**Stair-climbing load carrier**

**Who needs it**
- Removal crews and caretakers who take cartons up in buildings without lifts.
- They want a small tracked robot that one person drives by radio from beside or above the stair.

**What it carries**
- 40 kg on level floors, and 20 kg on stairs of up to 35 degrees.
- Cartons up to 550 mm long and 450 mm wide, strapped on over the middle, with their centre up to 350 mm above the deck.
- Deck no higher than 450 mm, for loading by hand.

**Where it works**
- Stairs with risers up to 175 mm and goings from 250 mm.
- Doorways of 750 mm, so no wider than 650 mm.
- Door sills of 25 mm.
- Landings where it must turn on the spot within 1 m.
- A parking bay 800 mm long.
- Dry, dusty interiors, 5 to 35 °C.

**How it performs**
- At least 0.4 m/s on the level.
- 24 V supply; 2.5 hours per charge at an average of 150 W.
- No more than 50 kg without load, so that two people can lift it.

**Safety**
- It stops and holds on the stair if power or radio is lost.
- Stop buttons on two faces.
- A dead robot can be rolled away by hand.
- The driver sees the way ahead in both directions of travel.

**Volume, cost and maker**
- 25 a year.
- Build cost about €9,000.
- Built by a small machine-building shop. There is no budget for moulds or dies, and one fitter assembles each robot with hand tools.

## Design

**1. What the stair asks**

The steepest stair has a nosing every √(175² + 250²) = 305 mm. I budget 40 kg for the robot, but it may come out nearer 46 kg, so I work the loads at 46.

- Pull on the stair: 66 kg × 9.81 × sin 35° = 371 N.
- Grip needed: tan 35° = 0.70.
- Height of the laden centre, taking the robot's own at 180 mm: (46 × 180 + 20 × 750) / 66 = 353 mm. At 35° the weight acts 353 × tan 35° = 247 mm downhill of the middle, if robot and load are both centred there.

**2. Short tracks with two flippers**

To rest on two nosings at all times, fixed tracks need 610 mm of contact. With a radius of 104 mm at each end they are 818 mm long and miss the 800 mm bay. Their axles would also meet a 175 mm riser below its edge.

I choose a 406 mm wheelbase and two tracked arms on the front axle, 343.4 mm long. In line with the tracks they give 406 + 336 = 742 mm of contact. Folded back, they add no length. A second pair at the rear would add about 11 kg and break the 50 kg limit.

**3. Climb tail first**

With the flippers uphill, the last support is the rear axle, 203 mm from the middle. The deck's middle lies 45 mm forward of the hull's, which shifts the weight by 20 × 45 / 66 = 14 mm. It then acts at 247 − 14 = 233 mm, so the robot would fall over backwards. With the flippers downhill, the weight acts at 247 + 14 = 261 mm and support reaches 539 mm.

At the first step the flippers swing over and lift the tail by 28 degrees. That raises the rear wheels 406 × sin 28° = 191 mm, over the 175 mm riser.

**4. Flipper drive**

- **Torque:** I estimate about 120 N m for the lift with 20 kg, still to be tested. A 90 N m worm gearmotor alone is too weak. A 15:25 chain brings it to 150 N m at 12 degrees a second.
- **Blows:** a friction clutch in the large sprocket slips at 195 N m. The chain then pulls 195 / 0.0507 = 3.8 kN.
- **Shaft:** one 25 mm shaft of 42CrMo4 carries both arms. If only the 17 mm core between its keyways carried 195 N m, the shear would be 202 MPa.
- **Arms:** 12 mm 6061 plate, pocketed to a 4 mm web. Bending and fatigue of shaft and arms are still to be worked out before release.

**5. Track drives**

Each rear wheel needs 371 / 2 × 0.098 = 18 N m. Its gearmotor gives 30 N m, 45 at peak, at 50 rpm, which is 0.51 m/s. Motor, stage, brake and encoder measure 180 mm in line, and only 152 mm lies between the drive's face and the hull's centre. So I use right-angle gearheads with the motors lengthwise.

Two 6004 bearings in an aluminium housing take the track's pull, which keeps it off the gearhead. The whole drive slides 10 mm forward to fit the track and 5 mm back to tension it.

**6. One motor for two belts a side**

The main track has a 14 mm pitch and runs on 44 teeth. The flipper track has an 8 mm pitch and runs on 77. Both make 616 mm a turn. A toothed ring on each front wheel therefore drives the flipper track at the main track's speed, and no wire enters a flipper.

The wheels are acetal, turned and milled from stock. The €9,000 aim and the ban on moulds decide this. Seven pairs of ball bearings a side back the middle of the lower run.

**7. Hull and deck**

- Two pocketed 8 mm 6061 plates carry the rear axles and the flipper shaft. Four bars join them, and 2 mm 5052 sheet closes the hull.
- The load box is folded and welded from the same sheet, with two ribs under the deck. The deck stands at 400 mm.
- A 450 mm carton overhangs the 320 mm box, and the flippers' tips pass 18 mm outside it.

**8. Stopping and holding**

- Each track brake holds 1 N m × 60 = 60 N m. The pair holds 1,224 N at the tracks against 371 N.
- Two stop channels pass through both buttons. One drops the contactor. The other is the drivers' only gate and brake feed. A lost radio link opens both.
- A pull handle frees the track brakes through two Bowden cables. Locked out on a stair, it would set the robot loose on whoever stands below, so it has no lock and springs back when let go. While held out it still frees the tracks, and the front faces downhill: the handle needs a guard against use on stairs, which isn't in the model yet.

**9. Bought parts and wiring**

- Bought: gearmotors, belts, chain, bearings, drivers, radios, cameras and two 25.2 V, 10 Ah packs.
- The packs feed a 50 A fuse, an isolator, the contactor and a fused bus. A chopper takes braking power.
- The track motors' leads lie in loops, because the drives slide. Leads into the box have spare length, so it lifts off before they are unplugged.

**Making, at 25 a year**

- Side plates, arms, bracket, beams and blocks: milled from plate and bar.
- Axles, hubs, housings, sleeves and wheels: turned, then milled or drilled.
- Hull panels, pods and box: laser cut, then bent where needed.
- One rear housing, one arm plate and one track guide each serve left and right.

**Assembly**

1. Build both track drives. Fit each to its side plate on two loose clamp screws.
2. Fit the flipper gearmotor to the right plate.
3. Join the left plate and the bars. Insert the flipper shaft with its clutch, add the right plate and close the chain.
4. Add floor, electrics and end panels, then rollers and battery pods.
5. Fit the wheels, lift on the main tracks and tension them. Add the other two clamp screws and tighten all four through the rear wheel's windows.
6. Fit the flippers and their tracks.
7. Plug in the box, screw it down and add the antennas.

For service, the lid screws free the whole box, and each battery comes out with its pod. Whether one fitter manages all this with hand tools, press fits included, a trial build must show.

**Check against the brief**

| Target | Verdict |
|---|---|
| 40 kg level, 20 kg on stairs | drive torque sufficient for both; stairs missed until taller cleats hold the nosings, then climbing to be tested on a tether |
| Carton 550 × 450 mm | deck 610 mm long; tips clear a centred carton by 18 mm, about 11 mm with the arms bowed; not shown off centre, so the deck must gain centring stops |
| Deck under 450 mm | met, 400 mm |
| Width under 650 mm | met, 589 mm over the tip screws |
| Parking in 800 mm | met, 697 mm with flippers folded back, 702 mm at full track take-up |
| Turn within 1 m | outline sweeps 820 mm; track slip to be tested |
| 25 mm sill | screw heads under the belly are 40.8 mm up; crossing to be tested |
| 0.4 m/s | 0.51 m/s at rated motor speed; to be tested laden |
| 2.5 h at 150 W, 24 V | 504 Wh / 150 W = 3.4 h; to be tested |
| Under 50 kg | 40 to 46 kg by estimate; to be weighed |
| Hold without power or radio | brakes sufficient; missed on the stair until taller cleats hold the nosings, then to be tested there with the tallest load |
| Two stop buttons | met, front face and right wall |
| Dead robot rolls | brake release and tow handle fitted; pull to be tested with one hand holding the brakes free |
| View both ways | two cameras; view to be tested |
| Dust, 5 to 35 °C | seals and gasket fitted; to be tested |
| €9,000 | not costed; stock-cut wheels, shared pieces and bought drives serve it, but parts and hours must be priced |

**Trade-offs I accept**

- With the tallest load, the lowest nosing may lie only 539 − 305 = 234 mm downhill, short of the 261 mm needed. The controller must then press the flippers onto the tread. Reach alone does not keep the robot upright. A 40 kg robot, its laden centre at 370 mm, needs 370 × tan 35° + 15 = 274 mm. In a power cut the flipper motor's brake locks the arms, and the hull leans back by at most (274 − 234) × tan 35° / (539 − 274) = 0.11, or 6 degrees, until their tips rest on the tread. The weight then acts at 370 × tan 41° + 15 = 337 mm, inside the 539 mm reach.
- The cleats must find a grip of 0.70 on worn nosings. If they slip, the robot slides onto people: on main and flipper tracks alike they must stand taller and hook the nosings, at a height found by laden pull tests.
- The flipper's tip wheel passes the main track by 8 mm. Bowing, play and warmth may use about 6.6 mm of that, by estimate. The 1.4 mm left stays open: the bow must be measured under track pull and tip load, and the flipper wheel's inner lip widened if they can touch.
- Between the end rollers and the wheels, only belt tension carries a nosing. At 400 N a run, half the laden weight square to the stair sags it 265 × 57 / 800 = 19 mm, less than the 40.8 mm under the belly.
- The seams are not watertight.

**To do next**

Try cleats on a worn stair and order main and flipper tracks to suit. The model that follows lacks the taller cleats, the release handle's guard and the deck's centring stops; each holds up its release.

design.py (build123d, millimetres) builds the pieces and their assembly, and ends with product, the parts list, where each made piece names the folder of its shop programs. Its other words: bodies: what moves as one, the first standing still; joins: how the copies of a body hold; joints: a tree, each at 0 in the pose drawn; holds_by: the pair that keeps a setting, or hand, or load; couples: gears, screws, belts and cables; rolls: how it runs on the floor; cables: drawn only; order: each copy with the way it comes from, and how far; show: about six seconds of the product at work; along: threaded on before the wire is fixed; carries: the load of its use; yearly: how many are made in a year; spec: the ratings, loads, sizes and flows of such a product; drives: what moves each axis; tools: tool points with their payload; tolerances: datums, sizes and fits that matter, by piece. Part 1 of 4:

FILE: design.py
"""Tracked stair-climbing cargo carrier with two front flippers. The front is -x; the left side is -y."""
import math
from collections import namedtuple
from functools import cache

from build123d import *


# ---------------------------------------------------------------- axes
AXLE_X, AXLE_Z = 203, 104  # the axles lie this far before and behind the middle
ARM = 343.4  # flipper pivot to tip axle: a belt of 138 teeth
ARM_UP = 55
ARM_TURN = 180 - ARM_UP
LEFT, RIGHT = SIDES = (-1, 1)

# ---------------------------------------------------------------- standard parts
COARSE = {3: 0.5, 4: 0.7, 5: 0.8, 6: 1, 8: 1.25}
CORE = {3: 2.5, 4: 3.3, 5: 4.2, 6: 5, 8: 6.8}
CLEAR = {3: 3.4, 4: 4.5, 5: 5.5, 6: 6.6, 8: 9}
CAP_HEAD = {3: 5.5, 4: 7, 5: 8.5, 6: 10, 8: 13}
BUTTON_HEAD = {3: 5.7, 4: 7.6, 5: 9.5, 6: 10.5}
SUNK_HEAD = 2.24  # ISO 10642: head over thread diameter
FLATS = {3: 5.5, 4: 7, 5: 8, 6: 10, 8: 13}
NUT_HIGH = {4: 5, 6: 5.2}  # M4 with a nylon insert
WASHER = {4: (4.3, 9, 0.8), 6: (6.4, 12, 1.6), 8: (8.4, 16, 1.6)}
Bearing = namedtuple("Bearing", "bore outside wide")
B6000, B6004, B6005 = Bearing(10, 26, 8), Bearing(20, 42, 12), Bearing(25, 47, 12)
Clip = namedtuple("Clip", "groove thick slot lug back hole gap")  # DIN 471 on shafts, DIN 472 in bores
CLIP = {10: Clip(9.6, 1, 1.1, 3.3, 1.8, 1.5, 2.4), 20: Clip(19, 1.2, 1.3, 4, 2.6, 2, 3.6), 25: Clip(23.9, 1.2, 1.3, 4.4, 3, 2, 4.2),
        26: Clip(27.2, 1.2, 1.3, 4.7, 2.8, 2, 5.3), 42: Clip(44.5, 1.75, 1.85, 5.9, 4.1, 2.5, 7.1), 47: Clip(49.5, 1.75, 1.85, 6.4, 4.4, 2.5, 7.3)}
Key = namedtuple("Key", "wide high shaft hub")  # DIN 6885, with the keyways' depths
KEY6, KEY8 = Key(6, 6, 3.5, 2.8), Key(8, 7, 4, 3.3)
INSERT_D, INSERT_L, INSERT_HOLE = 6, 8, 9.5  # M5 brass inserts in acetal, and the depth of their holes
SEAL_W = 7
FLOAT = 0.2  # end play on each side of a bearing's outer ring
SLIP = 0.04  # a spigot or sliding seat is this much under its bore
AXLE_TIGHT, SLEEVE_TIGHT, IDLER_TIGHT = 0.01, 0.02, 0.08  # bearing rings that turn under their load are pressed: k6, N7, and tight in warm acetal
SKIN, BEND_R = 2, 2  # sheet, and its inside bend radius
BEND = SKIN + BEND_R
EDGE = 0.5  # lead-in on turned edges

# ---------------------------------------------------------------- tracks and wheels (ISO 13050: HTD 14M main tracks, HTD 8M flipper tracks)
Belt = namedtuple("Belt", "pitch line high half")  # the pitch line's height over the lands; a tooth's height and half its width
Pulley = namedtuple("Pulley", "teeth rim deep seat flank tip")  # outside radius; a gap's depth, seat radius, flank angle and tip radius
H14M, H8M, BELT_BACK = Belt(14, 1.4, 6, 4.3), Belt(8, 0.69, 3.4, 2.4), 2.5
WHEEL = Pulley(44, 96.6, 6.2, 4.75, 9, 1.6)
RING, IDLER = Pulley(77, 97.35, 3.6, 2.65, 7, 1), Pulley(24, 29.85, 3.6, 2.7, 11, 0.9)  # an 8M belt bends round 22 teeth at the least
TRACK_TEETH, ARM_TRACK_TEETH = 102, 138
PITCH_R, IDLER_PITCH_R = WHEEL.teeth * H14M.pitch / math.tau, IDLER.teeth * H8M.pitch / math.tau  # wheel and ring have one pitch circle
RIM_R, HOLLOW_R = 78, 83
TRACK_Y, TRACK_W = 180, 55
TRACK_OUT, TRACK_MID = TRACK_Y + TRACK_W, TRACK_Y + TRACK_W / 2
CLEATS, CLEAT_W = 29, 5
RIB_W, GROOVE_W, GROOVE_R = 6, 7, 90  # the track's guide rib and its groove
ARM_TRACK_W, ARM_CLEATS, ARM_CLEAT_W, ARM_CLEAT_HIGH = 25, 56, 3, 1.5
REAR_WEB, SPOKES, SPOKE_R = 16, 5, 4.5
WINDOW = [(RIM_R, 31), (56, 42), (22, 66), (46, 3), (RIM_R, -25)]  # radius and angle: along one spoke to the hub, back along the next
FRONT_WEB, FRONT_RIM, FRONT_PILOT = 12, 20, 3
FRONT_HOLE, FRONT_HOLE_R = 30, 59
RING_W, RING_LIP, FLANGE_T, FLANGE_R = 37, 11, 5, 98  # the flipper track's wheel, its inner lip and its outer flange; the lip's width sets the flipper clear of the main track
RING_SCREW_R, RING_SCREWS, FLANGE_SCREWS, RING_TURN = 84, 4, 5, 94
FLANGE_BORE = 134
FLANGE_Y = TRACK_OUT + RING_W
ARM_TRACK_MID = (TRACK_OUT + RING_LIP + FLANGE_Y) / 2
CAP_D, ARM_CAP_D, CAP_T = 28, 34, 5  # brass end washers of the rear wheels and of the flippers
END_THREAD, TIP_THREAD, FLANGE_THREAD = 12, 9, 8.5  # depths of blind threads

# ---------------------------------------------------------------- hull
HULL_IN, PLATE = 164, 8
HULL_OUT, HULL_MID = HULL_IN + PLATE, HULL_IN + PLATE / 2
BELLY_Z, TOP_Z = 43, 204
FLOOR_Z = BELLY_Z + SKIN
HULL_END, END_R = 283, 61
CREASE_Z, SLOPE, SLOPE_L = 163, 27, 45.5
SEAM_X, SEAM = 120, 0.5  # floor and end panels meet under the floor bars
BAR_W, BAR_T, BAR_SCREW, TOP_BAR_X = 30, 10, 9, 240
BAR_ROW, BAR_YS, DOWEL_D, DOWEL_L, DOWEL_IN = 8, (-110, 0, 110), 4, 12, 5
FLOOR_SCREW_XS, PANEL_SCREW_X, PANEL_SCREW_Z, SLOPE_SCREW = (-25, 25), 160, 135, 20
LID_HALF, LID_SCREW_XS = 176, (-210, -126, -42, 42, 126, 210)
LID_HOLE, PANEL_SLOT = 5, 6  # room for M4 in the lid, and along an end panel beyond its bends
POCKETS = [(0, 102, 140, 66), (-122, 116, 60, 94), (150, 177, 130, 24), (-175, 178, 80, 20), (-259, 112, 18, 64), (112, 106, 44, 76)]  # x, z, length, height
POCKET_DEEP, POCKET_R = 5.5, 7
PLUG_Z, PLUG_WINDOW = 156, (70, 30)  # the battery's plug passes the side plate
POD, POD_DEEP, POD_Z = 140, 58, 111
POD_FLANGE, POD_FLANGE_FROM, POD_SCREW_X, POD_SCREW_ZS = 18, 80, 81, (100, 150)
BATTERY, BATTERY_T, PAD, PAD_T, LINER_T = 135, 48, 110, 10, 1
ROLLERS, ROLLER_STEP, ROLLER_Z, SHIM_T = 7, 29.5, 26.5, 0.5
BEAM_H, BEAM_WALL, BEAM_TOP = 22, 8, 40
BEAM_END_R = ROLLER_Z - BEAM_TOP + BEAM_H  # its ends are rounded about the end rollers' pins, 4.5 inside their rims, clear of the track's teeth
BEAM_L = (ROLLERS - 1) * ROLLER_STEP + 2 * BEAM_END_R
BEAM_W = TRACK_W - 2 * (B6000.wide + SHIM_T)
HANGER_X, HANGER_L, HANGER_W, HANGER_H, HANGER_T = 88, 32, 50, 36, 8
HANGER_SCREW_Z, HANGER_SCREW_X, BEAM_SCREW = 53, 7, 6.5
PIN_HEAD, PIN_PLAY = 2, 0.5

# ---------------------------------------------------------------- track drives
TRACK_SLACK, TRACK_TAKE_UP = 10, 5  # the drive slides forward to free 20 of track, of which 19 lift it over the rear wheel, and back to tension it
HOUSING_D, HOUSING_L, HOUSING_FLANGE_D, HOUSING_FLANGE = 72, 52, 112, 12
HOUSING_Y = HULL_IN - HOUSING_FLANGE
CLAMP_AT = [(-24, -42), (-16, 46), (24, -42), (2, 46)]  # a straight key reaches all four at once through the wheel's windows, at every fifth of a turn
BEARING_Y, AXLE_SPACER = 160, 12  # inboard face of the innermost bearing on either axle
COLLAR_Y = BEARING_Y + 2 * B6004.wide + AXLE_SPACER
COLLAR_D, COLLAR_L, AXLE_SEAL_D = 25, 9, 35
AXLE_Y, AXLE_END_D, AXLE_END_L, AXLE_KEY_L, HUB_KEY_L = 100, 18, 56, 32, 20
HUB_Y = COLLAR_Y + COLLAR_L
HUB_D, HUB_FLANGE_D, HUB_FLANGE, HUB_SCREW_R = 32, 56, 8, 22
DRIVE_PIN_D, DRIVE_PIN_L, DRIVE_PIN_TURN = 6, 20, 27  # five dowels in the spokes' roots carry the wheel's torque: 8 MPa on the acetal at the brake's 60 N m
HUB_L = TRACK_OUT - CAP_T - HUB_Y
END_GAP = 1  # a shaft ends this far short of its washer
GEARHEAD, GEARHEAD_T, GEARHEAD_BOLT, OUTPUT_D = 80, 70, 33, 30
STAGE_D, TRACK_STAGE_L, FLIPPER_STAGE_L = 62, 50, 62
MOTOR, TRACK_MOTOR_L, FLIPPER_MOTOR_L = 60, 85, 65
BRAKE_D, BRAKE_L, ENCODER_D, ENCODER_L, GLAND_D, GLAND_OUT = 56, 29, 44, 16, 12, 38
BLOCK_X, BLOCK_Z, BLOCK_L, BLOCK_H, BLOCK_SCREW = 272, 112, 14, 34, 10
TENSION_SCREW_L, TENSION_THREAD, TENSION_HOLE = 40, 26, 11  # it draws the drive back, and is turned from outside through the rear panel

# ---------------------------------------------------------------- flipper shaft and its drive
SHAFT_D, SHAFT_SEAL_D = B6005.bore, 40
SPIGOT_D, SHAFT_FLANGE_D, SHAFT_FLANGE, SHAFT_SCREW_R, CLIP_LAND = 56, 84, 8, 35, 6
SPACER_D, SPACER_L, SHORT_SPACER_L = 30, 18, 13
WHEEL_BEARING_YS = (HULL_OUT + SPACER_L, HULL_OUT + 2 * SPACER_L + B6005.wide)
SLEEVE_Y = WHEEL_BEARING_YS[0] - CLIP_LAND
ARM_HUB_Y = WHEEL_BEARING_YS[1] + B6005.wide + SHORT_SPACER_L
ARM_HUB_D, ARM_HUB_L, ARM_HUB_FLANGE_D, ARM_HUB_FLANGE = 50, 36, 128, 6
ARM_KEY_L, KEY_TURNS = 32, (0, 180)  # two keys in each flipper's hub and in the clutch: 120 MPa as the clutch slips
SHAFT_END = ARM_HUB_Y + ARM_HUB_L - END_GAP
CHAIN_Y, CHAIN_PITCH, CHAIN_LINKS, CHAIN_PLATE, CHAIN_C = 129, 12.7, 40, 11.8, 124.5  # ISO 606 08B-1; the centres are 0.9 short of taut
SHOE_X, SHOE_Y, SHOE_L, SHOE_W, SHOE_H, SHOE_R = -118, 132, 20, 24, 17, 20  # a shoe on the upper run takes up the slack, and 1% of wear
SHOE_RAIL_W, SHOE_RAIL_H = 7, 5.5  # the chain's rollers run on its rail, between the plates: 900 N while the flippers lift the tail
SHOE_SCREW, SHOE_SCREW_L, SHOE_HOLE, SHOE_HOLE_DEEP, SHOE_LINKS = 7, 40, 6.1, 9, (3, 6)  # links from the shoe to the small and the large sprocket
ROLLER_D, SPROCKET_T, BIG_TEETH, SMALL_TEETH, SPROCKET_L = 8.51, 7.2, 25, 15, 28
GEAR_Z = 118
GEAR_X = -AXLE_X + round(math.sqrt(CHAIN_C**2 - (GEAR_Z - AXLE_Z) ** 2), 1)
WORM_BOX, WORM_W, WORM_C, WORM_BOLT, WORM_PILOT_D, WORM_PILOT, OUTPUT_KEY_L = 100, 92, 45, 30, 60, 3, 25
BRACKET_L, BRACKET_H, BRACKET_DEEP, BRACKET_T, BRACKET_Z = 92, 120, 62, 10, 116
BRACKET_Y, BRACKET_SCREW_XS = HULL_IN - BRACKET_DEEP, (-36, -22, 22, 36)
NOTCH_L, NOTCH_W = 30, 26  # in the lower flange, under the chain
CLUTCH_Y, CLUTCH_D, CLUTCH_SEAT, CLUTCH_FLANGE, CLUTCH_BOSS_D, CLUTCH_BOSS = 101, 80, 40, 8, 44, 10
# The ring nut is set until a torque wrench slips the clutch at 195 N m: 7.8 kN at a friction of 0.4, as drawn, and 10.4 kN at 0.3
LINING_T, PRESSURE_T, SPRING_T, SPRING_SET, RING_NUT_T = 3, 5, 3, 4.15, 9
BUSH_D, BUSH_L, BUSH_TIGHT = 44, 7, 0.06  # the large sprocket slips on bronze
CLUTCH_THREAD, CLUTCH_PITCH, TAB_W, TAB_DEEP, TAB_SLOT_L, CLUTCH_KEY_L, CLUTCH_KEY_Y = 16, 1.5, 6, 3.5, 27, 40, 131  # plate and nut follow 3 of wear
CLUTCH_FACE_Y = CHAIN_Y + SPROCKET_T / 2 + LINING_T
PRESSURE_Y = CHAIN_Y - SPROCKET_T / 2 - LINING_T - PRESSURE_T
ANGLE_RING_D, READER_AT, READER_SPACER = 63.7, [(49.3, -14), (49.3, 14)], 12
READER_Y, READER_TURN = HULL_IN - READER_SPACER, 90  # the encoder's reader stands above the shaft, on the left side plate

# ---------------------------------------------------------------- flippers
ARM_Y, ARM_T, ARM_WEB = 279, 12, 4
ROOT_R, TIP_R, ARM_BORE, ARM_RECESS = 73, 22, 48, 42
ARM_SCREW_R, ARM_SCREWS = 56, 5
EYE_X, EYE_R, EYE_END, EYE_END_R = 100, 30, 238, 3.5  # the tapered opening
ARM_RIM, ARM_RIB, ARM_POCKET_R = 4, 3, 3.2
RIB_ANGLES = (24, 57, 150)
BRACES = [((96, 32), (137, 52)), ((137, 52), (172, 16)), ((182, 44), (318, -21))]
TIP_SOLID = 318
SLIDER_BACK, SLIDER_FRONT, SLIDER_W, TIP_SLACK, TIP_TAKE_UP = 9, 13, 20, 8, 2  # slid in, the tip frees 15.7 of track, of which 14.5 lift it over the wheel's flange
TIP_FLAT = ARM + TIP_R - 0.5
IDLER_D, IDLER_BORE = 62, 22
IDLER_FLANGE_BORE, IDLER_FLANGE_T, IDLER_SCREW_R, IDLER_SCREWS = 28, 3, 20, 3  # its inner flange is screwed on, and passes the rear wheel by 8, with room for the arm to bow under its track's pull
TIP_PILOT, TIP_PILOT_L, TIP_COLLAR, TIP_COLLAR_L, TIP_NECK = 12, 3.5, 20, 6, 14
GUIDE_AT, GUIDE_L, GUIDE_W, GUIDE_RAIL, GUIDE_H, GUIDE_FOOT = 197, 180, 37, 9, 29, 8
GUIDE_SCREWS, GUIDE_GAP = [(-55, -20), (55, -20)], 0.5

# ---------------------------------------------------------------- box
BOX_X, BOX_L, BOX_W, BOX_Z, DECK_Z = -45, 610, 320, 210, 400
BOX_H = DECK_Z - BOX_Z
BOX_RETURN, BOX_FOOT = 35, 26
BOX_SCREW_AT = [(x, y) for x in (-255, 0, 255) for y in (-146, 146)]
BOX_SPACER_AT = BOX_SCREW_AT + [(e * TOP_BAR_X - BOX_X, y) for e in SIDES for _, y in BOX_SCREW_AT[:2]]  # four more stand over the top bars
GASKET_T, GASKET_W, BOX_SPACER_D = 6, 24, 10  # foam against dust, squeezed by a third to the spacers' length
LID_Z = TOP_Z + SKIN
DECK_RIB_XS, DECK_RIB_W, DECK_RIB_H, DECK_RIB_L = (-100, 100), 40, 20, 308
RANGER_XS, RANGER_EYES, RANGER_D = (-75, 75), 50, 16
RANGER_STUD, STUD_L = 19, 10  # welded on inside
STOP_BUTTON_AT, CAMERA_AT, STOP_HOLE, CAMERA_D = (70, 120), (0, 140), 22.3, 19  # across and up the front face
TAIL_STOP_AT = (213, 130)  # a second stop button, along and up the right wall, between two lid screws
TAIL_CAMERA_AT, TAIL_CAMERA_DIP = (280, 160), 25  # on the right wall; it looks back past the box's corner and down, so that it sees stair, landing and track
TAIL_CAMERA_D, TAIL_CAMERA_L, TAIL_CAMERA_OUT, TAIL_CAMERA_STUD = 24, 32, 14, 12
GAUGE_AT, GAUGE_DEEP = (-70, 120), 32  # on the front face
HANDLE_Z, HANDLE_SPAN, HANDLE_HIGH, HANDLE_D, HANDLE_THREAD = 50, 120, 36, 12, 12  # on the front face
FRONT_LOOP_Y, FRONT_LOOP_Z = 105, 150  # across and up the front face
GROMMET_AT, GROMMET_D = (-140, -60), 25
CLINCH_HOLE, STANDOFF_HOLE = 8.7, 4.2

# ---------------------------------------------------------------- fittings and electrics
ANTENNA_X, ANTENNA_Y, ANTENNA_Z, ANTENNA_LEAN, ANTENNA_L, ANTENNA_SPRING = 288, 122, 198, 3, 395, 72
FOOT_W, FOOT_FROM, FOOT_TO, FOOT_BACK, FOOT_DROP = 32, 2, 38, 11, 22
COAX_AT, COAX_HOLE, FOOT_CORE, FOOT_SCREW_AT, FOOT_SCREW_Y = 15, 7, 20, 20, 10.5
TNC_D, TNC_L, TNC_PITCH, SOCKET_COLLAR, SOCKET_STUD = 11.1, 10, 0.9, 5, 10  # the whips screw onto TNC sockets, 7/16-28
LOOP_Y, LOOP_AT, LOOP_SPAN, LOOP_HIGH = 151, 22, 26, 14
SWITCH_Z, ISOLATOR_Y, ISOLATOR_D, CHARGE_Y, CHARGE_D = 127, -20, 22, -75, 16  # the tracks reach further forward than the knob
RELEASE_Y, RELEASE_D, RELEASE_NECK, RELEASE_CASE, RELEASE_TRAVEL = -115, 16, 6, (24, 30, 40), 20  # the handle that frees both track brakes, on the front panel
LEVER_HIGH, LEVER_REACH, BOWDEN_STEP = 82, 16, 12  # the cable's socket on a brake's release lever; the two sockets on the handle's case
DRIVER, DRIVER_SCREWS = (100, 56, 26), [(-44, 0), (44, 0)]
DRIVER_AT = [(45, -56, 0), (45, 56, 0), (182, 0, -90)]  # left track, right track, flippers: x, y, turn
PLUG_TURNS = (-90, 90, 0)  # the track motors' plugs point inboard, as their glands do, so that each lead lies in a U
CHOPPER_AT, CONVERTER_AT = (-178, 20), (60, 133)  # on the front panel's floor (x, y) and wall (y, z), in cases like the drivers'
CONTACTOR_AT, BUS_AT, UNIT_SCREWS = (-62, -122), (-62, -36), [(0, -24), (0, 24)]
TRAY_X, TRAY_Y, TRAY_L, TRAY_W, TRAY_POST, TRAY_T = 20, -38, 250, 84, 80, 2
TRAY_POST_AT = [(x, y) for x in (-115, 80) for y in (-35, 35)]
TRAY_Z = FLOOR_Z + TRAY_POST
BOARD_L, BOARD_W, BOARD_T, BOARD_CORNER, BOARD_X, BOARD_POST = 120, 72, 1.6, 2, 8, 8
BOARD_HOLES = [(x, y) for x in (-55, 55) for y in (-31, 31)]
BOARD_PORTS = {"supply": (-43, -28), "stop": (-29, -28), "coil": (-15, -28), "drivers": (0, -28), "release": (19, -28), "angle": (39, -28),
               "video": (-42, 28), "rangers": (-24, 28), "radio": (16, 28), "rail": (-4, 28)}  # no two sockets are alike
BOARD_SOCKET_H = 7
FUSE_X, RADIO_AT, RADIO_SCREWS = -82, [(106, -19), (106, 19)], [(-13, 0), (13, 0)]  # on the tray
UNIT_FOOT, UNIT_L, UNIT_W, SOCKET_H = 9, 58, 36, 4  # the switchgear's tapped feet, and how far sockets stand out
CONTACTOR, BUS_BLOCK, FUSE_HOLDER, RADIO = (40, UNIT_W, 50), (74, UNIT_W, 20), (40, UNIT_W, 18), (36, 30, 14)
DRIVER_PORTS = {"supply": (-30, 0), "encoder": (-14, 19), "can in": (8, -19), "can out": (8, 19)}
MOTOR_SOCKET_X, MOTOR_SOCKET_D, MOTOR_SOCKET_H, PLUG_D, PLUG_H, PLUG_OUTLET, PLUG_REACH = 26, 14, 10, 18, 32, 24, 22  # the motors' angled plugs
CHOPPER_PORTS, CONVERTER_PORTS = {"rail": (-28, 0)}, {"plus": (-28, 12), "minus": (-28, -12), "out": (-8, 12)}
CONTACTOR_PORTS = {"in": (-13, -8), "logic": (-13, -1), "out": (11, -6), "coil": (0, 10)}
BUS_PORTS = {"plus": (0, -12), "left pack": (-15, -12), "right pack": (-15, 12), "logic": (-15, 0), "charger": (0, 0),
             "left": (30, -12), "flipper": (15, 0), "right": (30, 12), "chopper": (-30, 0), "sense": (15, -12)}
FUSE_PORTS = {"left pack": (-5, -10), "right pack": (5, -10), "charger": (-5, 10), "load": (5, 10), "logic in": (-15, -10), "logic out": (15, -10)}
RADIO_PORTS = {"board": (-10, -7), "camera": (-10, 7), "tail camera": (1, 8), "antenna": (10, 0)}
POLE_STEP, PLUG_OUT = 16, 14  # between the two poles of a battery plug or switch, and the plug's length
RANGER, ISOLATOR_BODY, CAMERA_DEEP, STOP_DEEP, CHARGE_DEEP, CHARGE_PINS = (76, 24, 14), (44, 30), 30, 47, 14, 7.6

UP, DOWN = (Align.CENTER, Align.CENTER, Align.MIN), (Align.CENTER, Align.CENTER, Align.MAX)
FLIP, ABOUT = Rot(180, 0, 0), Rot(0, 0, 180)


# ================================================================ drawing helpers
def polar(r, angle):
    return r * math.cos(math.radians(angle)), r * math.sin(math.radians(angle))


def circle_of(r, count, start=0):
    return [polar(r, start + 360 * k / count) for k in range(count)]


def facing(origin, normal, across=None):
    return Plane(origin=origin, z_dir=normal, x_dir=across).location


def rounded(points, plane=Plane.XY):
    """A closed outline through (x, y), or (x, y, corner radius)."""
    with BuildSketch(plane) as shape:
        Polygon(*[p[:2] for p in points], align=None)
        for p in points:
            if len(p) > 2:
                fillet(shape.vertices().sort_by_distance((p[0], p[1], 0))[0], p[2])
    return shape.sketch


def bent(path, plane):
    """The section of a sheet that lies to the left of path; a third number is a bend's inside radius."""
    spots = [Vector(*p[:2]) for p in path]
    lefts = [Vector(a.Y - b.Y, b.X - a.X).normalized() for a, b in zip(spots, spots[1:])]
    near, far = [], []
    for p, spot, a, b in zip(path, spots, lefts[:1] + lefts, lefts + lefts[-1:]):
        other = spot + (a + b) * (SKIN / (1 + a.dot(b)))
        turn, r = a.cross(b).Z, p[2] if len(p) > 2 else BEND_R
        near.append((spot.X, spot.Y) + ((r + SKIN * (turn > 0),) if abs(turn) > 1e-6 else ()))
        far.append((other.X, other.Y) + ((r + SKIN * (turn < 0),) if abs(turn) > 1e-6 else ()))
    return rounded(near + far[::-1], plane)


class Turned(namedtuple("Turned", "outside bore", defaults=((),))):
    """A round piece along z: its outside and its bore as steps of (diameter, length)."""

    @property
    def length(self):
        return sum(length for _, length in self.outside)

    def line(self, inner):
        """(radius, z) along the outside or the bore; edges that stand out are chamfered, those of narrow grooves are sharp."""
        steps, way = (self.bore, -1) if inner else (self.outside, 1)
        wall = min(d for d, _ in self.outside) - max([d for d, _ in self.bore] or [0])
        edge = EDGE if abs(wall) > 4.5 else 0.3
        points, z = [], 0
        for k, (d, length) in enumerate(steps):
            breaks = [not 0 <= j < len(steps) or way * (d - steps[j][0]) > 3 * edge and not (0 < j < len(steps) - 1 and steps[j][1] <= GROOVE_W and way * (steps[2 * j - k][0] - steps[j][0]) > 0) for j in (k - 1, k + 1)]
            points += [(d / 2 - way * edge, z), (d / 2, z + edge)] if breaks[0] else [(d / 2, z)]
            z += length
            points += [(d / 2, z - edge), (d / 2 - way * edge, z)] if breaks[1] else [(d / 2, z)]
        return points

    def section(self):
        return rounded(self.line(False) + (self.line(True) or [(0, 0), (0, self.length)])[::-1], Plane.XZ)


def clip_bore(bearing, held, tight=0):
    """A bearing bore from its mouth: land, circlip groove, and the room for the bearings."""
    clip, seat = CLIP[bearing.outside], bearing.outside - tight
    return [(seat, CLIP_LAND - FLOAT - clip.slot), (clip.groove, clip.slot), (seat, held + 2 * FLOAT)]


def drill(d, depth):
    Cylinder(d / 2, depth, align=DOWN, mode=Mode.SUBTRACT)


def drill_point(d, depth):
    with Locations((0, 0, -depth)):
        Cone(0, d / 2, 0.3 * d, align=DOWN, mode=Mode.SUBTRACT)


def tap(size, depth):
    """A blind thread, with the drilled run-out under it."""
    drill(size, depth)
    drill(CORE[size], depth + 2 * COARSE[size])


def countersink(size, depth):
    drill(CLEAR[size], depth)
    Cone(size / 2, SUNK_HEAD * size / 2, (SUNK_HEAD - 1) * size / 2, align=DOWN, mode=Mode.SUBTRACT)


def hub_keyway(key, bore, length, turns=(0,)):
    with Locations(*[Rot(0, 0, turn) for turn in turns]):
        Box(bore / 2 + key.hub, key.wide, length, align=(Align.MIN, Align.CENTER, Align.MIN), mode=Mode.SUBTRACT)


def keyway_outline(key, d, z, length, turn=0):
    with BuildSketch(Plane.YZ.rotated((0, 0, turn)).offset(d / 2 - key.shaft)) as slot:
        with Locations((0, z)):
            SlotOverall(length, key.wide, rotation=90)
    return slot.sketch


def loop(r1, r2, centres, start=0):
    """The outline of a belt round two circles on the x axis."""
    a = 90 - math.degrees(math.asin((r1 - r2) / centres))
    (x1, y1), (x2, y2) = polar(r1, a), polar(r2, a)
    x1, x2 = x1 + start, x2 + start + centres
    with BuildSketch() as shape:
        with BuildLine():
            Line((x1, y1), (x2, y2))
            ThreePointArc((x2, y2), (start + centres + r2, 0), (x2, -y2))
            Line((x2, -y2), (x1, -y1))
            ThreePointArc((x1, -y1), (start - r1, 0), (x1, y1))
        make_face()
    return shape.sketch


def on_slope(along, y=0):
    """A place on the rear panel's slope, above its crease; z stands out from it, x runs up it."""
    rise, back = polar(1, SLOPE)
    return facing((HULL_END - along * back, y, CREASE_Z + along * rise), (rise, 0, back), (-back, 0, rise))


def panel_screws(y):
    """The screws that hold an end panel to a side plate, on the rear panel's outer face."""
    return [facing((PANEL_SCREW_X, y, BELLY_Z), (0, 0, -1)), facing((HULL_END, y, PANEL_SCREW_Z), (1, 0, 0), (0, 0, 1)), on_slope(SLOPE_SCREW, y)]


def under_floor(spots):
    return [Location((x, y, BELLY_Z)) * FLIP for x, y in spots]


def spots_of(place, spots):
    return [tuple((place * Pos(x, y)).position)[:2] for x, y in spots]


DRIVER_PLACES = [Location((x, y, FLOOR_Z), (0, 0, turn)) for x, y, turn in DRIVER_AT]
CHOPPER_PLACE = Location((*CHOPPER_AT, FLOOR_Z), (0, 0, 90))
CONVERTER_PLACE = facing((SKIN - HULL_END, *CONVERTER_AT), (1, 0, 0), (0, 1, 0))
TRAY_PLACE = Pos(TRAY_X, TRAY_Y, TRAY_Z)
FLOOR_UNIT_SCREWS = [p for place in DRIVER_PLACES[:2] for p in spots_of(place, DRIVER_SCREWS)] + [p for at in (CONTACTOR_AT, BUS_AT) for p in spots_of(Pos(*at), UNIT_SCREWS)]
REAR_UNIT_SCREWS = spots_of(DRIVER_PLACES[2], DRIVER_SCREWS)
FRONT_UNIT_SCREWS = [place * Pos(x, y, -SKIN) * FLIP for place in (CHOPPER_PLACE, CONVERTER_PLACE) for x, y in DRIVER_SCREWS]
FLOOR_SCREWS = [(x, s * HULL_MID) for s in SIDES for x in FLOOR_SCREW_XS] + [(e * (SEAM_X - BAR_ROW), y) for e in SIDES for y in BAR_YS]
PANEL_BAR_SCREWS = [(SEAM_X + BAR_ROW, y) for y in BAR_YS]
FLOOR_BARS = [(e * SEAM_X, FLOOR_Z + BAR_T / 2) for e in SIDES]
TOP_BARS = [(e * TOP_BAR_X, TOP_Z - BAR_T / 2) for e in SIDES]
BAR_SCREWS = [(x + e * BAR_SCREW, z) for x, z in FLOOR_BARS + TOP_BARS for e in SIDES]
HANGER_SCREWS = [(e * HANGER_X + f * HANGER_SCREW_X, HANGER_SCREW_Z) for e in SIDES for f in SIDES]
BEAM_SCREWS = [(e * HANGER_X, f * BEAM_SCREW) for e in SIDES for f in SIDES]
POD_SCREWS = [(e * POD_SCREW_X, z) for e in SIDES for z in POD_SCREW_ZS]
TENSION_Y = HOUSING_Y + HOUSING_FLANGE / 2
BLOCK_SCREWS = [(BLOCK_X, BLOCK_Z + e * BLOCK_SCREW) for e in SIDES]
BRACKET_SCREWS = [(x, e * (BRACKET_H - BRACKET_T) / 2) for e in SIDES for x in BRACKET_SCREW_XS]
SHAFT_SCREWS = circle_of(SHAFT_SCREW_R, 4, 45)
GEARHEAD_BOLTS = [(x, y) for x in (-GEARHEAD_BOLT, GEARHEAD_BOLT) for y in (-GEARHEAD_BOLT, GEARHEAD_BOLT)]
WORM_BOLTS = [(x, y) for x in (-WORM_BOLT, WORM_BOLT) for y in (-WORM_BOLT, WORM_BOLT)]
READER_SCREWS = spots_of(Rot(0, 0, READER_TURN), READER_AT)
ROLLER_XS = [(k - (ROLLERS - 1) / 2) * ROLLER_STEP for k in range(ROLLERS)]


# ================================================================ hull
def side_plate_outline():
    x, lean = HULL_END - SKIN, math.tan(math.radians(SLOPE))
    crease = CREASE_Z - SKIN * math.tan(math.radians(SLOPE / 2))
    rear = [(x, FLOOR_Z, END_R - SKIN), (x, crease, 2 * BEND_R), (x - (TOP_Z - crease) * lean, TOP_Z)]
    return rounded(rear + [(-p[0], *p[1:]) for p in rear[::-1]])


def side_plate_openings(side):
    with BuildSketch() as openings:
        with Locations((AXLE_X + (TRACK_TAKE_UP - TRACK_SLACK) / 2, AXLE_Z)):
            SlotCenterToCenter(TRACK_SLACK + TRACK_TAKE_UP, HOUSING_D + 0.4)
            with Locations(*[(x, -side * y) for x, y in CLAMP_AT]):  # the right drive is the left one turned over
                SlotCenterToCenter(TRACK_SLACK + TRACK_TAKE_UP, CLEAR[6])
        with Locations((0, PLUG_Z)):
            RectangleRounded(*PLUG_WINDOW, POCKET_R)
    return openings.sketch


def side_plate_pockets():
    with BuildSketch() as pockets:
        for x, z, length, height in POCKETS:
            with Locations((x, z)):
                RectangleRounded(length, height, POCKET_R)
    return pockets.sketch


def side_plate(side):
    """Seen from the left, with its inner face on z = 0; y is the height above the floor."""
    with BuildPart() as plate:
        extrude(side_plate_outline(), amount=PLATE)
        extrude(side_plate_openings(side), amount=PLATE, mode=Mode.SUBTRACT)
        extrude(side_plate_pockets(), amount=POCKET_DEEP, mode=Mode.SUBTRACT)
        with Locations(*[Pos(*spot) * FLIP for spot in FLOOR_BARS]):
            drill(DOWEL_D, DOWEL_IN)
        with Locations((0, 0, PLATE)):
            for d, spots in ((CLEAR[5], BAR_SCREWS + BLOCK_SCREWS), (5, HANGER_SCREWS + POD_SCREWS)):
                with Locations(*spots):
                    drill(d, PLATE)
            with Locations((-AXLE_X, AXLE_Z)):
                drill(SPIGOT_D, PLATE)  # H7, for the shaft housing
                with Locations(*SHAFT_SCREWS):
                    drill(5, PLATE)
                if side == LEFT:
                    with Locations(*READER_SCREWS):
                        drill(3, PLATE)
            if side == RIGHT:
                with Locations((GEAR_X, BRACKET_Z)), Locations(*BRACKET_SCREWS):
                    countersink(5, PLATE)
        ends = [Rot(0, 0, turn) * screw * Pos(0, 0, -SKIN) for turn in (0, 180) for screw in panel_screws(0)]
        edges = [Pos(x, 0, FLOOR_Z) * FLIP for x in FLOOR_SCREW_XS] + [Pos(x, 0, TOP_Z) for x in LID_SCREW_XS]
        with Locations(*[Pos(0, 0, PLATE / 2) * Rot(-90, 0, 0) * place for place in ends + edges]):
            tap(4, 9.5)
        if side == RIGHT:
            mirror(plate.part, about=Plane.XY, mode=Mode.REPLACE)
    return plate.part


def make_left_side_plate():
    return side_plate(LEFT)


def make_right_side_plate():
    return side_plate(RIGHT)


def cross_bar(floor):
    with BuildPart() as bar:
        Box(BAR_W, 2 * HULL_IN, BAR_T)
        with Locations(*[facing((0, s * HULL_IN, 0), (0, s, 0), (1, 0, 0)) for s in SIDES]):
            with Locations((-BAR_SCREW, 0), (BAR_SCREW, 0)):
                tap(5, 10)
            if floor:
                drill(DOWEL_D, DOWEL_L - DOWEL_IN + 1)
                drill_point(DOWEL_D - 0.2, DOWEL_L - DOWEL_IN + 1)
        if floor:
            with Locations(*[(e * BAR_ROW, y, BAR_T / 2) for e in SIDES for y in BAR_YS]):
                drill(4, BAR_T)
    return bar.part


def make_floor_bar():
    return cross_bar(True)


def make_top_bar():
    return cross_bar(False)


def make_floor():
    with BuildPart() as floor:
        with BuildSketch():
            RectangleRounded(2 * SEAM_X - SEAM, 2 * HULL_OUT, 1)
            with Locations(*FLOOR_SCREWS, *FLOOR_UNIT_SCREWS, *spots_of(TRAY_PLACE, TRAY_POST_AT)):
                Circle(CLEAR[4] / 2, mode=Mode.SUBTRACT)
        extrude(amount=SKIN)
    return floor.part


def end_panel(rear):
    top = on_slope(SLOPE_L).position
    with BuildPart() as panel:
        extrude(bent([(SEAM_X + SEAM / 2, BELLY_Z), (HULL_END, BELLY_Z, END_R - SKIN), (HULL_END, CREASE_Z), (top.X, top.Z)], Plane.XZ), amount=HULL_OUT, both=True)
        with Locations(*[panel_screws(s * HULL_MID)[0] for s in SIDES], *under_floor(PANEL_BAR_SCREWS)):
            drill(CLEAR[4], SKIN)
        with BuildSketch(*[Plane(place) for s in SIDES for place in panel_screws(s * HULL_MID)[1:]]):
            SlotOverall(PANEL_SLOT, CLEAR[4])
        extrude(amount=-SKIN, mode=Mode.SUBTRACT)
        if rear:
            with Locations(*[on_slope(LOOP_AT + e * LOOP_SPAN / 2, s * LOOP_Y) for s in SIDES for e in SIDES]):
                drill(CLEAR[4], SKIN)
            with Locations(*[facing((HULL_END, s * TENSION_Y, BLOCK_Z), (1, 0, 0)) for s in SIDES]):
                drill(TENSION_HOLE, SKIN)
            with Locations(*under_floor(REAR_UNIT_SCREWS), *[on_slope(FOOT_SCREW_AT, s * ANTENNA_Y + e * FOOT_SCREW_Y) for s in SIDES for e in SIDES]):
                drill(CLEAR[4], SKIN)
            with Locations(*[on_slope(COAX_AT, s * ANTENNA_Y) for s in SIDES]):
                drill(COAX_HOLE, SKIN)
        else:
            for y, d in ((ISOLATOR_Y, ISOLATOR_D), (CHARGE_Y, CHARGE_D), (RELEASE_Y, RELEASE_D)):
                with Locations(facing((HULL_END, -y, SWITCH_Z), (1, 0, 0))):
                    drill(d + 0.3, SKIN)
            with Locations(*[ABOUT * place for place in FRONT_UNIT_SCREWS]):
                drill(CLEAR[4], SKIN)
    return panel.part


def make_rear_panel():
    return end_panel(True)


def make_front_panel():
    return end_panel(False)


def make_lid():
    with BuildPart() as lid:
        with BuildSketch():
            with Locations((BOX_X, 0)):
                RectangleRounded(BOX_L, 2 * LID_HALF, 3)
                with Locations(*BOX_SCREW_AT):
                    Circle(CLEAR[6] / 2 + 0.2, mode=Mode.SUBTRACT)
            with Locations(*[(x, s * HULL_MID) for s in SIDES for x in LID_SCREW_XS]):
                Circle(LID_HOLE / 2, mode=Mode.SUBTRACT)
            with Locations(GROMMET_AT):
                Circle(GROMMET_D / 2, mode=Mode.SUBTRACT)
        extrude(amount=SKIN)
    return lid.part


def make_battery_pod():
    """Its open side is on z = 0."""
    half, flat = POD / 2, POD / 2 - BEND
    with BuildPart() as pod:
        hat = [(half + POD_FLANGE, SKIN), (half, SKIN), (half, POD_DEEP)]
        extrude(bent(hat + [(-x, z) for x, z in hat[::-1]], Plane.XZ), amount=flat, both=True)
        with Locations((0, POD_FLANGE_FROM - POD_Z, 0)):  # the flanges end above the roller hangers
            Box(2 * POD, POD, BEND + SKIN, align=(Align.CENTER, Align.MAX, Align.MIN), mode=Mode.SUBTRACT)
        extrude(bent([(half, 0), (half, POD_DEEP), (-half, POD_DEEP), (-half, 0)], Plane.YZ), amount=flat, both=True)
        with Locations(*[(0, e * (half - SKIN / 2)) for e in SIDES]):  # top and bottom close the corners
            Box(POD - 2 * SKIN - SEAM, SKIN, POD_DEEP - BEND - 1, align=UP)
        with Locations(*[(x, z - POD_Z, SKIN) for x, z in POD_SCREWS]):
            drill(CLEAR[5] + 0.5, SKIN)
    return pod.part


def make_battery_pad():
    with BuildPart() as pad:  # squeezed by 30% between pod and battery
        with BuildSketch():
            RectangleRounded(PAD, PAD, 8)
        extrude(amount=PAD_T)
    return pad.part


def make_battery_liner():
    with BuildPart() as liner:  # keeps the battery off the side plate and its screw heads
        with BuildSketch():
            RectangleRounded(BATTERY, BATTERY, 5)
            with Locations((0, PLUG_Z - POD_Z)):
                RectangleRounded(2 * POLE_STEP + 4, POLE_STEP + 4, 2, mode=Mode.SUBTRACT)
        extrude(amount=LINER_T)
    return liner.part


def beam_outline():
    return rounded([(-BEAM_L / 2, -BEAM_H, BEAM_END_R), (BEAM_L / 2, -BEAM_H, BEAM_END_R), (BEAM_L / 2, 0), (-BEAM_L / 2, 0)])


def make_roller_beam():
    """Seen from the left, with its back on y = 0; it is slotted from below."""
    with BuildPart() as beam:
        extrude(beam_outline(), amount=BEAM_W / 2, both=True)
        with Locations((0, -BEAM_WALL, 0)):
            Box(BEAM_L, BEAM_H, BEAM_W - 2 * BEAM_WALL, align=(Align.CENTER, Align.MAX, Align.CENTER), mode=Mode.SUBTRACT)
        with Locations(*[(x, ROLLER_Z - BEAM_TOP, BEAM_W / 2) for x in ROLLER_XS]):
            drill(B6000.bore, BEAM_W)
        with Locations(*[facing((x, 0, z), (0, 1, 0)) for x, z in BEAM_SCREWS]):
            drill(5, BEAM_WALL)
    return beam.part


def make_roller_hanger():
    """A block milled to an L, with its corner on the x axis; it reaches out along y."""
    with BuildPart() as hanger:
        extrude(rounded([(0, 0), (HANGER_W, 0), (HANGER_W, HANGER_T), (HANGER_T, HANGER_T), (HANGER_T, HANGER_H), (0, HANGER_H)], Plane.YZ), amount=HANGER_L / 2, both=True)
        with Locations(*[facing((e * HANGER_SCREW_X, 0, HANGER_SCREW_Z - BEAM_TOP), (0, -1, 0)) for e in SIDES]):
            drill(CLEAR[5], HANGER_T)
        with Locations(*[(0, TRACK_MID - HULL_OUT + e * BEAM_SCREW, HANGER_T) for e in SIDES]):
            countersink(5, HANGER_T)
    return hanger.part


def turned(shape):
    with BuildPart() as piece:
        revolve(shape.section(), Axis.Z)
    return piece.part


ROLLER_PIN = Turned([(14, PIN_HEAD), (B6000.bore, TRACK_W + PIN_PLAY), (CLIP[10].groove, CLIP[10].slot), (B6000.bore, 1.5)])


def make_roller_pin():
    return turned(ROLLER_PIN)


def foot_outline():
    low, high, top = on_slope(FOOT_FROM).position, on_slope(FOOT_TO).position, Vector(ANTENNA_X, ANTENNA_Z)
    back, down = Vector(*polar(1, ANTENNA_LEAN)), Vector(*polar(1, ANTENNA_LEAN - 90))
    front = top + back * (Vector(high.X, high.Z) - top).dot(back)
    corners = [Vector(low.X, low.Z), top + back * FOOT_BACK + down * FOOT_DROP, top + back * FOOT_BACK, front + back * 3, Vector(high.X, high.Z)]
    return [(p.X - ANTENNA_X, p.Y - ANTENNA_Z) for p in corners]


def make_antenna_foot():
    """Seen from the left; its origin is the antenna's seat."""
    into = Rot(-90, 0, 0) * Pos(-ANTENNA_X, 0, -ANTENNA_Z)
    with BuildPart() as foot:
        extrude(rounded(foot_outline()), amount=FOOT_W / 2, both=True)
        with Locations(Rot(-90, 0, 0) * Rot(0, -ANTENNA_LEAN, 0)):
            drill(8, SOCKET_STUD + 1)
            drill(CORE[8], FOOT_CORE)
            drill_point(CORE[8], FOOT_CORE)
        with Locations(into * on_slope(COAX_AT) * FLIP):  # the coax turns into the hull
            drill(COAX_HOLE, 16)
        with Locations(*[into * on_slope(FOOT_SCREW_AT, e * FOOT_SCREW_Y) * FLIP for e in SIDES]):
            tap(4, 9.5)
    return foot.part


# ================================================================ track drive and wheels
REAR_HOUSING = Turned([(HOUSING_FLANGE_D, HOUSING_FLANGE), (HOUSING_D, HOUSING_L - HOUSING_FLANGE)],
                      [(B6004.outside, BEARING_Y - HOUSING_Y - FLOAT - CLIP[42].slot), *clip_bore(B6004, COLLAR_Y - BEARING_Y)[1:], (AXLE_SEAL_D, HOUSING_Y + HOUSING_L - COLLAR_Y - FLOAT)])
REAR_AXLE = Turned([(AXLE_END_D - SLIP / 2, AXLE_END_L), (B6004.bore + AXLE_TIGHT, BEARING_Y - AXLE_Y - AXLE_END_L - CLIP[20].slot), (CLIP[20].groove, CLIP[20].slot),
                    (B6004.bore + AXLE_TIGHT, COLLAR_Y - BEARING_Y), (COLLAR_D, COLLAR_L), (B6004.bore - SLIP / 2, HUB_L - END_GAP)])
AXLE_KEYWAYS = [(AXLE_END_D, AXLE_END_L / 2, AXLE_KEY_L), (B6004.bore, HUB_Y - AXLE_Y + (HUB_L - END_GAP) / 2, HUB_KEY_L)]  # diameter, middle, length
AXLE_SPACER_RING = Turned([(26, AXLE_SPACER)], [(B6004.bore + 0.1, AXLE_SPACER)])
HUB_BACK = TRACK_OUT - REAR_WEB - HUB_FLANGE - HUB_Y
REAR_HUB = Turned([(HUB_D, HUB_BACK), (HUB_FLANGE_D, HUB_FLANGE), (HUB_D - SLIP, REAR_WEB - CAP_T)], [(B6004.bore, HUB_L)])
TREAD = [(2 * WHEEL.rim, (TRACK_W - GROOVE_W) / 2), (2 * GROOVE_R, GROOVE_W), (2 * WHEEL.rim, (TRACK_W - GROOVE_W) / 2)]
REAR_WHEEL = Turned(TREAD, [(2 * HOLLOW_R, TRACK_W - REAR_WEB), (HUB_D, REAR_WEB - CAP_T + 0.5), (CAP_D + 0.4, CAP_T - 0.5)])
FRONT_WHEEL = Turned(TREAD + [(2 * RIM_R - 0.2, FRONT_PILOT)], [(2 * HOLLOW_R, TRACK_W - FRONT_RIM), (2 * RIM_R, FRONT_RIM + FRONT_PILOT - FRONT_WEB), (SPIGOT_D, FRONT_WEB)])
FLIPPER_WHEEL = Turned([(2 * FLANGE_R, RING_LIP), (2 * RING.rim, RING_W - RING_LIP)], [(2 * RIM_R, RING_W)])
END_WASHER, FLIPPER_WASHER = Turned([(CAP_D, CAP_T)]), Turned([(ARM_CAP_D, CAP_T)])
HUB_SCREW_AT, DRIVE_PIN_AT = circle_of(HUB_SCREW_R, SPOKES), circle_of(HUB_SCREW_R, SPOKES, DRIVE_PIN_TURN)
DRIVE_PIN_HOLE = DRIVE_PIN_L - HUB_FLANGE + 0.5
RING_SCREW_AT, FLANGE_SCREW_AT = circle_of(RING_SCREW_R, RING_SCREWS, 45 + RING_TURN), circle_of(RING_SCREW_R, FLANGE_SCREWS, RING_TURN)


def make_rear_housing():
    with BuildPart() as housing:
        revolve(REAR_HOUSING.section(), Axis.Z)
        with Locations((0, 0, HOUSING_FLANGE)), Locations(*CLAMP_AT, *GEARHEAD_BOLTS):
            drill(6, HOUSING_FLANGE)
        with Locations(*[facing((HOUSING_FLANGE_D / 2, e * (BLOCK_Z - AXLE_Z), HOUSING_FLANGE / 2), (1, 0, 0)) for e in SIDES]):  # one housing serves both sides
            tap(6, TENSION_THREAD)
    return housing.part


def make_rear_axle():
    with BuildPart() as axle:
        revolve(REAR_AXLE.section(), Axis.Z)
        for d, z, length in AXLE_KEYWAYS:
            extrude(keyway_outline(KEY6, d, z, length), amount=KEY6.high, mode=Mode.SUBTRACT)
        with Locations((0, 0, REAR_AXLE.length)):
            tap(6, END_THREAD)
    return axle.part


def make_axle_spacer():
    return turned(AXLE_SPACER_RING)

def make_rear_hub():
    with BuildPart() as hub:
        revolve(REAR_HUB.section(), Axis.Z)
        hub_keyway(KEY6, B6004.bore, HUB_L)
        for d, spots in ((CLEAR[5], HUB_SCREW_AT), (DRIVE_PIN_D, DRIVE_PIN_AT)):
            with Locations((0, 0, HUB_BACK + HUB_FLANGE)), Locations(*spots):
                drill(d, HUB_FLANGE)
    return hub.part


def make_tension_block():
    with BuildPart() as block:
        Box(BLOCK_L, BLOCK_H, HOUSING_FLANGE, align=UP)
        with Locations(*[(0, e * BLOCK_SCREW, HOUSING_FLANGE) for e in SIDES]):
            drill(5, HOUSING_FLANGE)
        with Locations(facing((BLOCK_L / 2, 0, HOUSING_FLANGE / 2), (1, 0, 0))):
            drill(CLEAR[6], BLOCK_L)
    return block.part


@cache
def tooth_gap(pulley):
    """One gap on the x axis: a round seat, flanks that open, and the rounded tips of the teeth beside it."""
    root, along, across = pulley.rim - pulley.deep, Vector(*polar(1, pulley.flank)), Vector(*polar(1, pulley.flank + 90))
    foot = Vector(root + pulley.seat, 0) + across * pulley.seat
    head = foot + along * ((pulley.rim - pulley.tip - foot.X - across.X * pulley.tip) / along.X)
    crest = head + (across + Vector(1, 0)) * pulley.tip
    with BuildSketch() as gap:
        with BuildLine():
            TangentArc((root, 0), foot, tangent=(0, 1))
            Line(foot, head)
            TangentArc(head, crest, tangent=along)
            Line(crest, (pulley.rim + pulley.seat, 0))
            mirror(about=Plane.XZ)
        make_face()
    return gap.sketch


def tooth_gaps(pulley, z=0):
    with BuildSketch(Plane.XY.offset(z)) as gaps:
        with PolarLocations(0, pulley.teeth):
            add(tooth_gap(pulley))
    return gaps.sketch


def spoke_window():
    rim1, flank1, hub, flank2, rim2 = [polar(r - 0.5 * (r == RIM_R), a) for r, a in WINDOW]
    with BuildSketch() as window:
        with BuildLine():
            ThreePointArc(rim1, flank1, hub)
            ThreePointArc(hub, flank2, rim2)
            ThreePointArc(rim2, (RIM_R - 0.5, 0), rim1)
        make_face()
        fillet(window.vertices(), SPOKE_R)
    return window.sketch


def make_rear_wheel():
    with BuildPart() as wheel:
        revolve(REAR_WHEEL.section(), Axis.Z)
        extrude(tooth_gaps(WHEEL), amount=TRACK_W, mode=Mode.SUBTRACT)
        with BuildSketch():
            with PolarLocations(0, SPOKES):
                add(spoke_window())
        extrude(amount=TRACK_W, mode=Mode.SUBTRACT)
        for d, depth, spots in ((INSERT_D, INSERT_HOLE, HUB_SCREW_AT), (DRIVE_PIN_D, DRIVE_PIN_HOLE, DRIVE_PIN_AT)):
            with Locations(*[Pos(x, y, TRACK_W - REAR_WEB) * FLIP for x, y in spots]):
                drill(d, depth)
    return wheel.part


def make_front_wheel():
    with BuildPart() as wheel:
        revolve(FRONT_WHEEL.section(), Axis.Z)
        extrude(tooth_gaps(WHEEL), amount=TRACK_W, mode=Mode.SUBTRACT)
        with Locations((0, 0, FRONT_WHEEL.length)):
            with Locations(*circle_of(FRONT_HOLE_R, SPOKES, 180 / SPOKES)):
                drill(FRONT_HOLE, FRONT_WEB)
            with Locations(*circle_of(SHAFT_SCREW_R, SPOKES)):
                drill(5, FRONT_WEB)
        with Locations((0, 0, TRACK_W)), Locations(*RING_SCREW_AT):
            drill(INSERT_D, INSERT_HOLE)
    return wheel.part


def make_flipper_wheel():
    with BuildPart() as wheel:
        revolve(FLIPPER_WHEEL.section(), Axis.Z)
        extrude(tooth_gaps(RING, RING_LIP), amount=RING_W, mode=Mode.SUBTRACT)
        with Locations((0, 0, RING_W)):
            with Locations(*RING_SCREW_AT):
                drill(CLEAR[5], RING_W)
            with Locations(*FLANGE_SCREW_AT):
                tap(3, FLANGE_THREAD)
    return wheel.part


def make_wheel_flange():
    with BuildPart() as flange:
        Cylinder(FLANGE_R, FLANGE_T, align=UP)
        with Locations((0, 0, FLANGE_T)):
            drill(FLANGE_BORE, FLANGE_T)
            for size, spots in ((5, RING_SCREW_AT), (3, FLANGE_SCREW_AT)):
                with Locations(*spots):
                    countersink(size, FLANGE_T)
    return flange.part


def brass_washer(shape):
    with BuildPart() as washer:
        revolve(shape.section(), Axis.Z)
        with Locations((0, 0, CAP_T)):
            countersink(6, CAP_T)
    return washer.part


def make_end_washer():
    return brass_washer(END_WASHER)


def make_flipper_washer():
    return brass_washer(FLIPPER_WASHER)


def belt_path(r2, centres):
    """The slant of a belt's runs, one run, its wrap on the small wheel, and its whole length."""
    a = math.asin((PITCH_R - r2) / centres)
    run, wrap = centres * math.cos(a), r2 * (math.pi - 2 * a)
    return a, run, wrap, 2 * run + wrap + PITCH_R * (math.pi + 2 * a)


def belt_point(s, h, r2, centres):
    """The point s along a belt's pitch line, clockwise from the top of its large wheel, and h outside that line."""
    a, run, wrap, length = belt_path(r2, centres)
    s %= length
    if s < run:
        return (PITCH_R + h) * math.sin(a) + s * math.cos(a), (PITCH_R + h) * math.cos(a) - s * math.sin(a)
    if s < run + wrap:
        x, y = polar(r2 + h, 90 - math.degrees(a + (s - run) / r2))
        return centres + x, y
    if s < 2 * run + wrap:
        return centres + (r2 + h) * math.sin(a) - (s - run - wrap) * math.cos(a), -(r2 + h) * math.cos(a) - (s - run - wrap) * math.sin(a)
    return polar(PITCH_R + h, math.degrees(a - (s - 2 * run - wrap) / PITCH_R) - 90)


def track(form, teeth, r2, centres, wide, cleats, cleat_w, cleat_high, first=0, rib=0):
    at, length = lambda s, h: belt_point(s, h, r2, centres), belt_path(r2, centres)[-1]
    middles = [first + k * length / teeth for k in range(teeth)]
    with BuildPart() as belt:
        with BuildSketch():
            add(loop(PITCH_R + BELT_BACK, r2 + BELT_BACK, centres))
            add([Face(Wire.make_polygon([at(k * length / cleats + e * cleat_w / 2, h) for e, h in ((-1, 0), (1, 0), (0.7, BELT_BACK + cleat_high), (-0.7, BELT_BACK + cleat_high))])) for k in range(cleats)])
        extrude(amount=wide / 2, both=True)
        with BuildSketch():
            with BuildLine():
                for s, after in zip(middles, middles[1:] + middles[:1]):
                    ThreePointArc(at(s - form.half, -form.line), at(s, -form.line - form.high), at(s + form.half, -form.line))
                    Line(at(s + form.half, -form.line), at(after - form.half, -form.line))
            make_face()
        extrude(amount=wide / 2, both=True, mode=Mode.SUBTRACT)
        if rib:
            with BuildSketch():
                add(loop(PITCH_R, r2, centres))
                add(loop(GROOVE_R + 1, GROOVE_R + 1, centres), mode=Mode.SUBTRACT)
            extrude(amount=rib / 2, both=True)
    return belt.part


def make_main_track():
    return track(H14M, TRACK_TEETH, PITCH_R, 2 * AXLE_X, TRACK_W, CLEATS, CLEAT_W, AXLE_Z - PITCH_R - BELT_BACK, rib=RIB_W)


BELT_SLANT = math.degrees(math.asin((PITCH_R - IDLER_PITCH_R) / ARM))
FIRST_TOOTH = math.radians((ARM_TURN + 90 - BELT_SLANT) % (360 / RING.teeth)) * PITCH_R  # the flipper track's teeth lie in the gaps of wheel and idler
IDLER_TURN = 90 - BELT_SLANT - math.degrees((FIRST_TOOTH - belt_path(IDLER_PITCH_R, ARM)[1]) % H8M.pitch / IDLER_PITCH_R)


def make_flipper_track():
    return track(H8M, ARM_TRACK_TEETH, IDLER_PITCH_R, ARM, ARM_TRACK_W, ARM_CLEATS, ARM_CLEAT_W, ARM_CLEAT_HIGH, FIRST_TOOTH)


# ================================================================ flipper shaft and clutch
SHAFT_HOUSING_Y = BEARING_Y - CLIP_LAND
SHAFT_HOUSING = Turned([(SPIGOT_D - SLIP, HULL_OUT - SHAFT_HOUSING_Y), (SHAFT_FLANGE_D, SHAFT_FLANGE)], [*clip_bore(B6005, B6005.wide), (SHAFT_SEAL_D, SHAFT_FLANGE - FLOAT)])
SLEEVE_BACK = TRACK_OUT + FRONT_PILOT - FRONT_WEB - SHAFT_FLANGE - SLEEVE_Y
SLEEVE_HELD = 2 * B6005.wide + SPACER_L
WHEEL_SLEEVE = Turned([(SPIGOT_D, SLEEVE_BACK), (SHAFT_FLANGE_D, SHAFT_FLANGE), (SPIGOT_D - SLIP, FRONT_WEB)],
                      [*clip_bore(B6005, SLEEVE_HELD, SLEEVE_TIGHT), (SHAFT_SEAL_D, SLEEVE_BACK + SHAFT_FLANGE + FRONT_WEB - CLIP_LAND - SLEEVE_HELD - FLOAT)])
LONG_SPACER, SHORT_SPACER = (Turned([(SPACER_D, length)], [(SHAFT_D + 0.1, length)]) for length in (SPACER_L, SHORT_SPACER_L))
SHAFT_STEPS = [(SHAFT_D, SHAFT_END - BEARING_Y), (CLIP[25].groove, CLIP[25].slot)]
FLIPPER_SHAFT = Turned(SHAFT_STEPS + [(SHAFT_D, 2 * (BEARING_Y - CLIP[25].slot))] + SHAFT_STEPS[::-1])
ARM_KEY_Y = SHAFT_END - ARM_KEY_L / 2
SHAFT_KEYWAYS = [(CLUTCH_KEY_Y, CLUTCH_KEY_L)] + [(s * (ARM_KEY_Y + KEY8.wide / 4), ARM_KEY_L + 1.5 * KEY8.wide) for s in SIDES]  # middle, length; the flippers' run out at the ends
CLUTCH_HUB = Turned([(CLUTCH_SEAT, CLUTCH_FACE_Y - CLUTCH_Y), (CLUTCH_D, CLUTCH_FLANGE), (CLUTCH_BOSS_D, CLUTCH_BOSS)], [(SHAFT_D + SLIP / 2, CLUTCH_FACE_Y - CLUTCH_Y + CLUTCH_FLANGE + CLUTCH_BOSS)])
CLUTCH_BUSH = Turned([(BUSH_D + BUSH_TIGHT, BUSH_L)], [(CLUTCH_SEAT + 0.15, BUSH_L)])


def make_flipper_shaft():
    with BuildPart() as shaft:
        revolve(FLIPPER_SHAFT.section(), Axis.Z)
        for turn in KEY_TURNS:
            for y, length in SHAFT_KEYWAYS:
                extrude(keyway_outline(KEY8, SHAFT_D, SHAFT_END + y, length, turn), amount=KEY8.high, mode=Mode.SUBTRACT)
        with Locations(FLIP, Pos(0, 0, 2 * SHAFT_END)):
            tap(6, END_THREAD)
    return shaft.part


def make_shaft_housing():
    with BuildPart() as housing:
        revolve(SHAFT_HOUSING.section(), Axis.Z)
        with Locations((0, 0, SHAFT_HOUSING.length)), Locations(*SHAFT_SCREWS):
            drill(CLEAR[5], SHAFT_FLANGE)
    return housing.part


def make_wheel_sleeve():
    with BuildPart() as sleeve:
        revolve(WHEEL_SLEEVE.section(), Axis.Z)
        with Locations((0, 0, SLEEVE_BACK + SHAFT_FLANGE)), Locations(*circle_of(SHAFT_SCREW_R, SPOKES)):
            drill(CLEAR[5], SHAFT_FLANGE)
    return sleeve.part


def make_long_spacer():
    return turned(LONG_SPACER)


def make_short_spacer():
    return turned(SHORT_SPACER)


def tab_slot(way):
    """One of two, on +y or -y: it drives the pressure plate, and runs out at the hub's end."""
    with BuildSketch(Plane.XZ.offset(way * (TAB_DEEP - CLUTCH_SEAT / 2))) as slot:
        with Locations((0, TAB_SLOT_L / 2 - TAB_W / 2)):
            SlotOverall(TAB_SLOT_L + TAB_W, TAB_W + 0.4, rotation=90)
    return slot.sketch
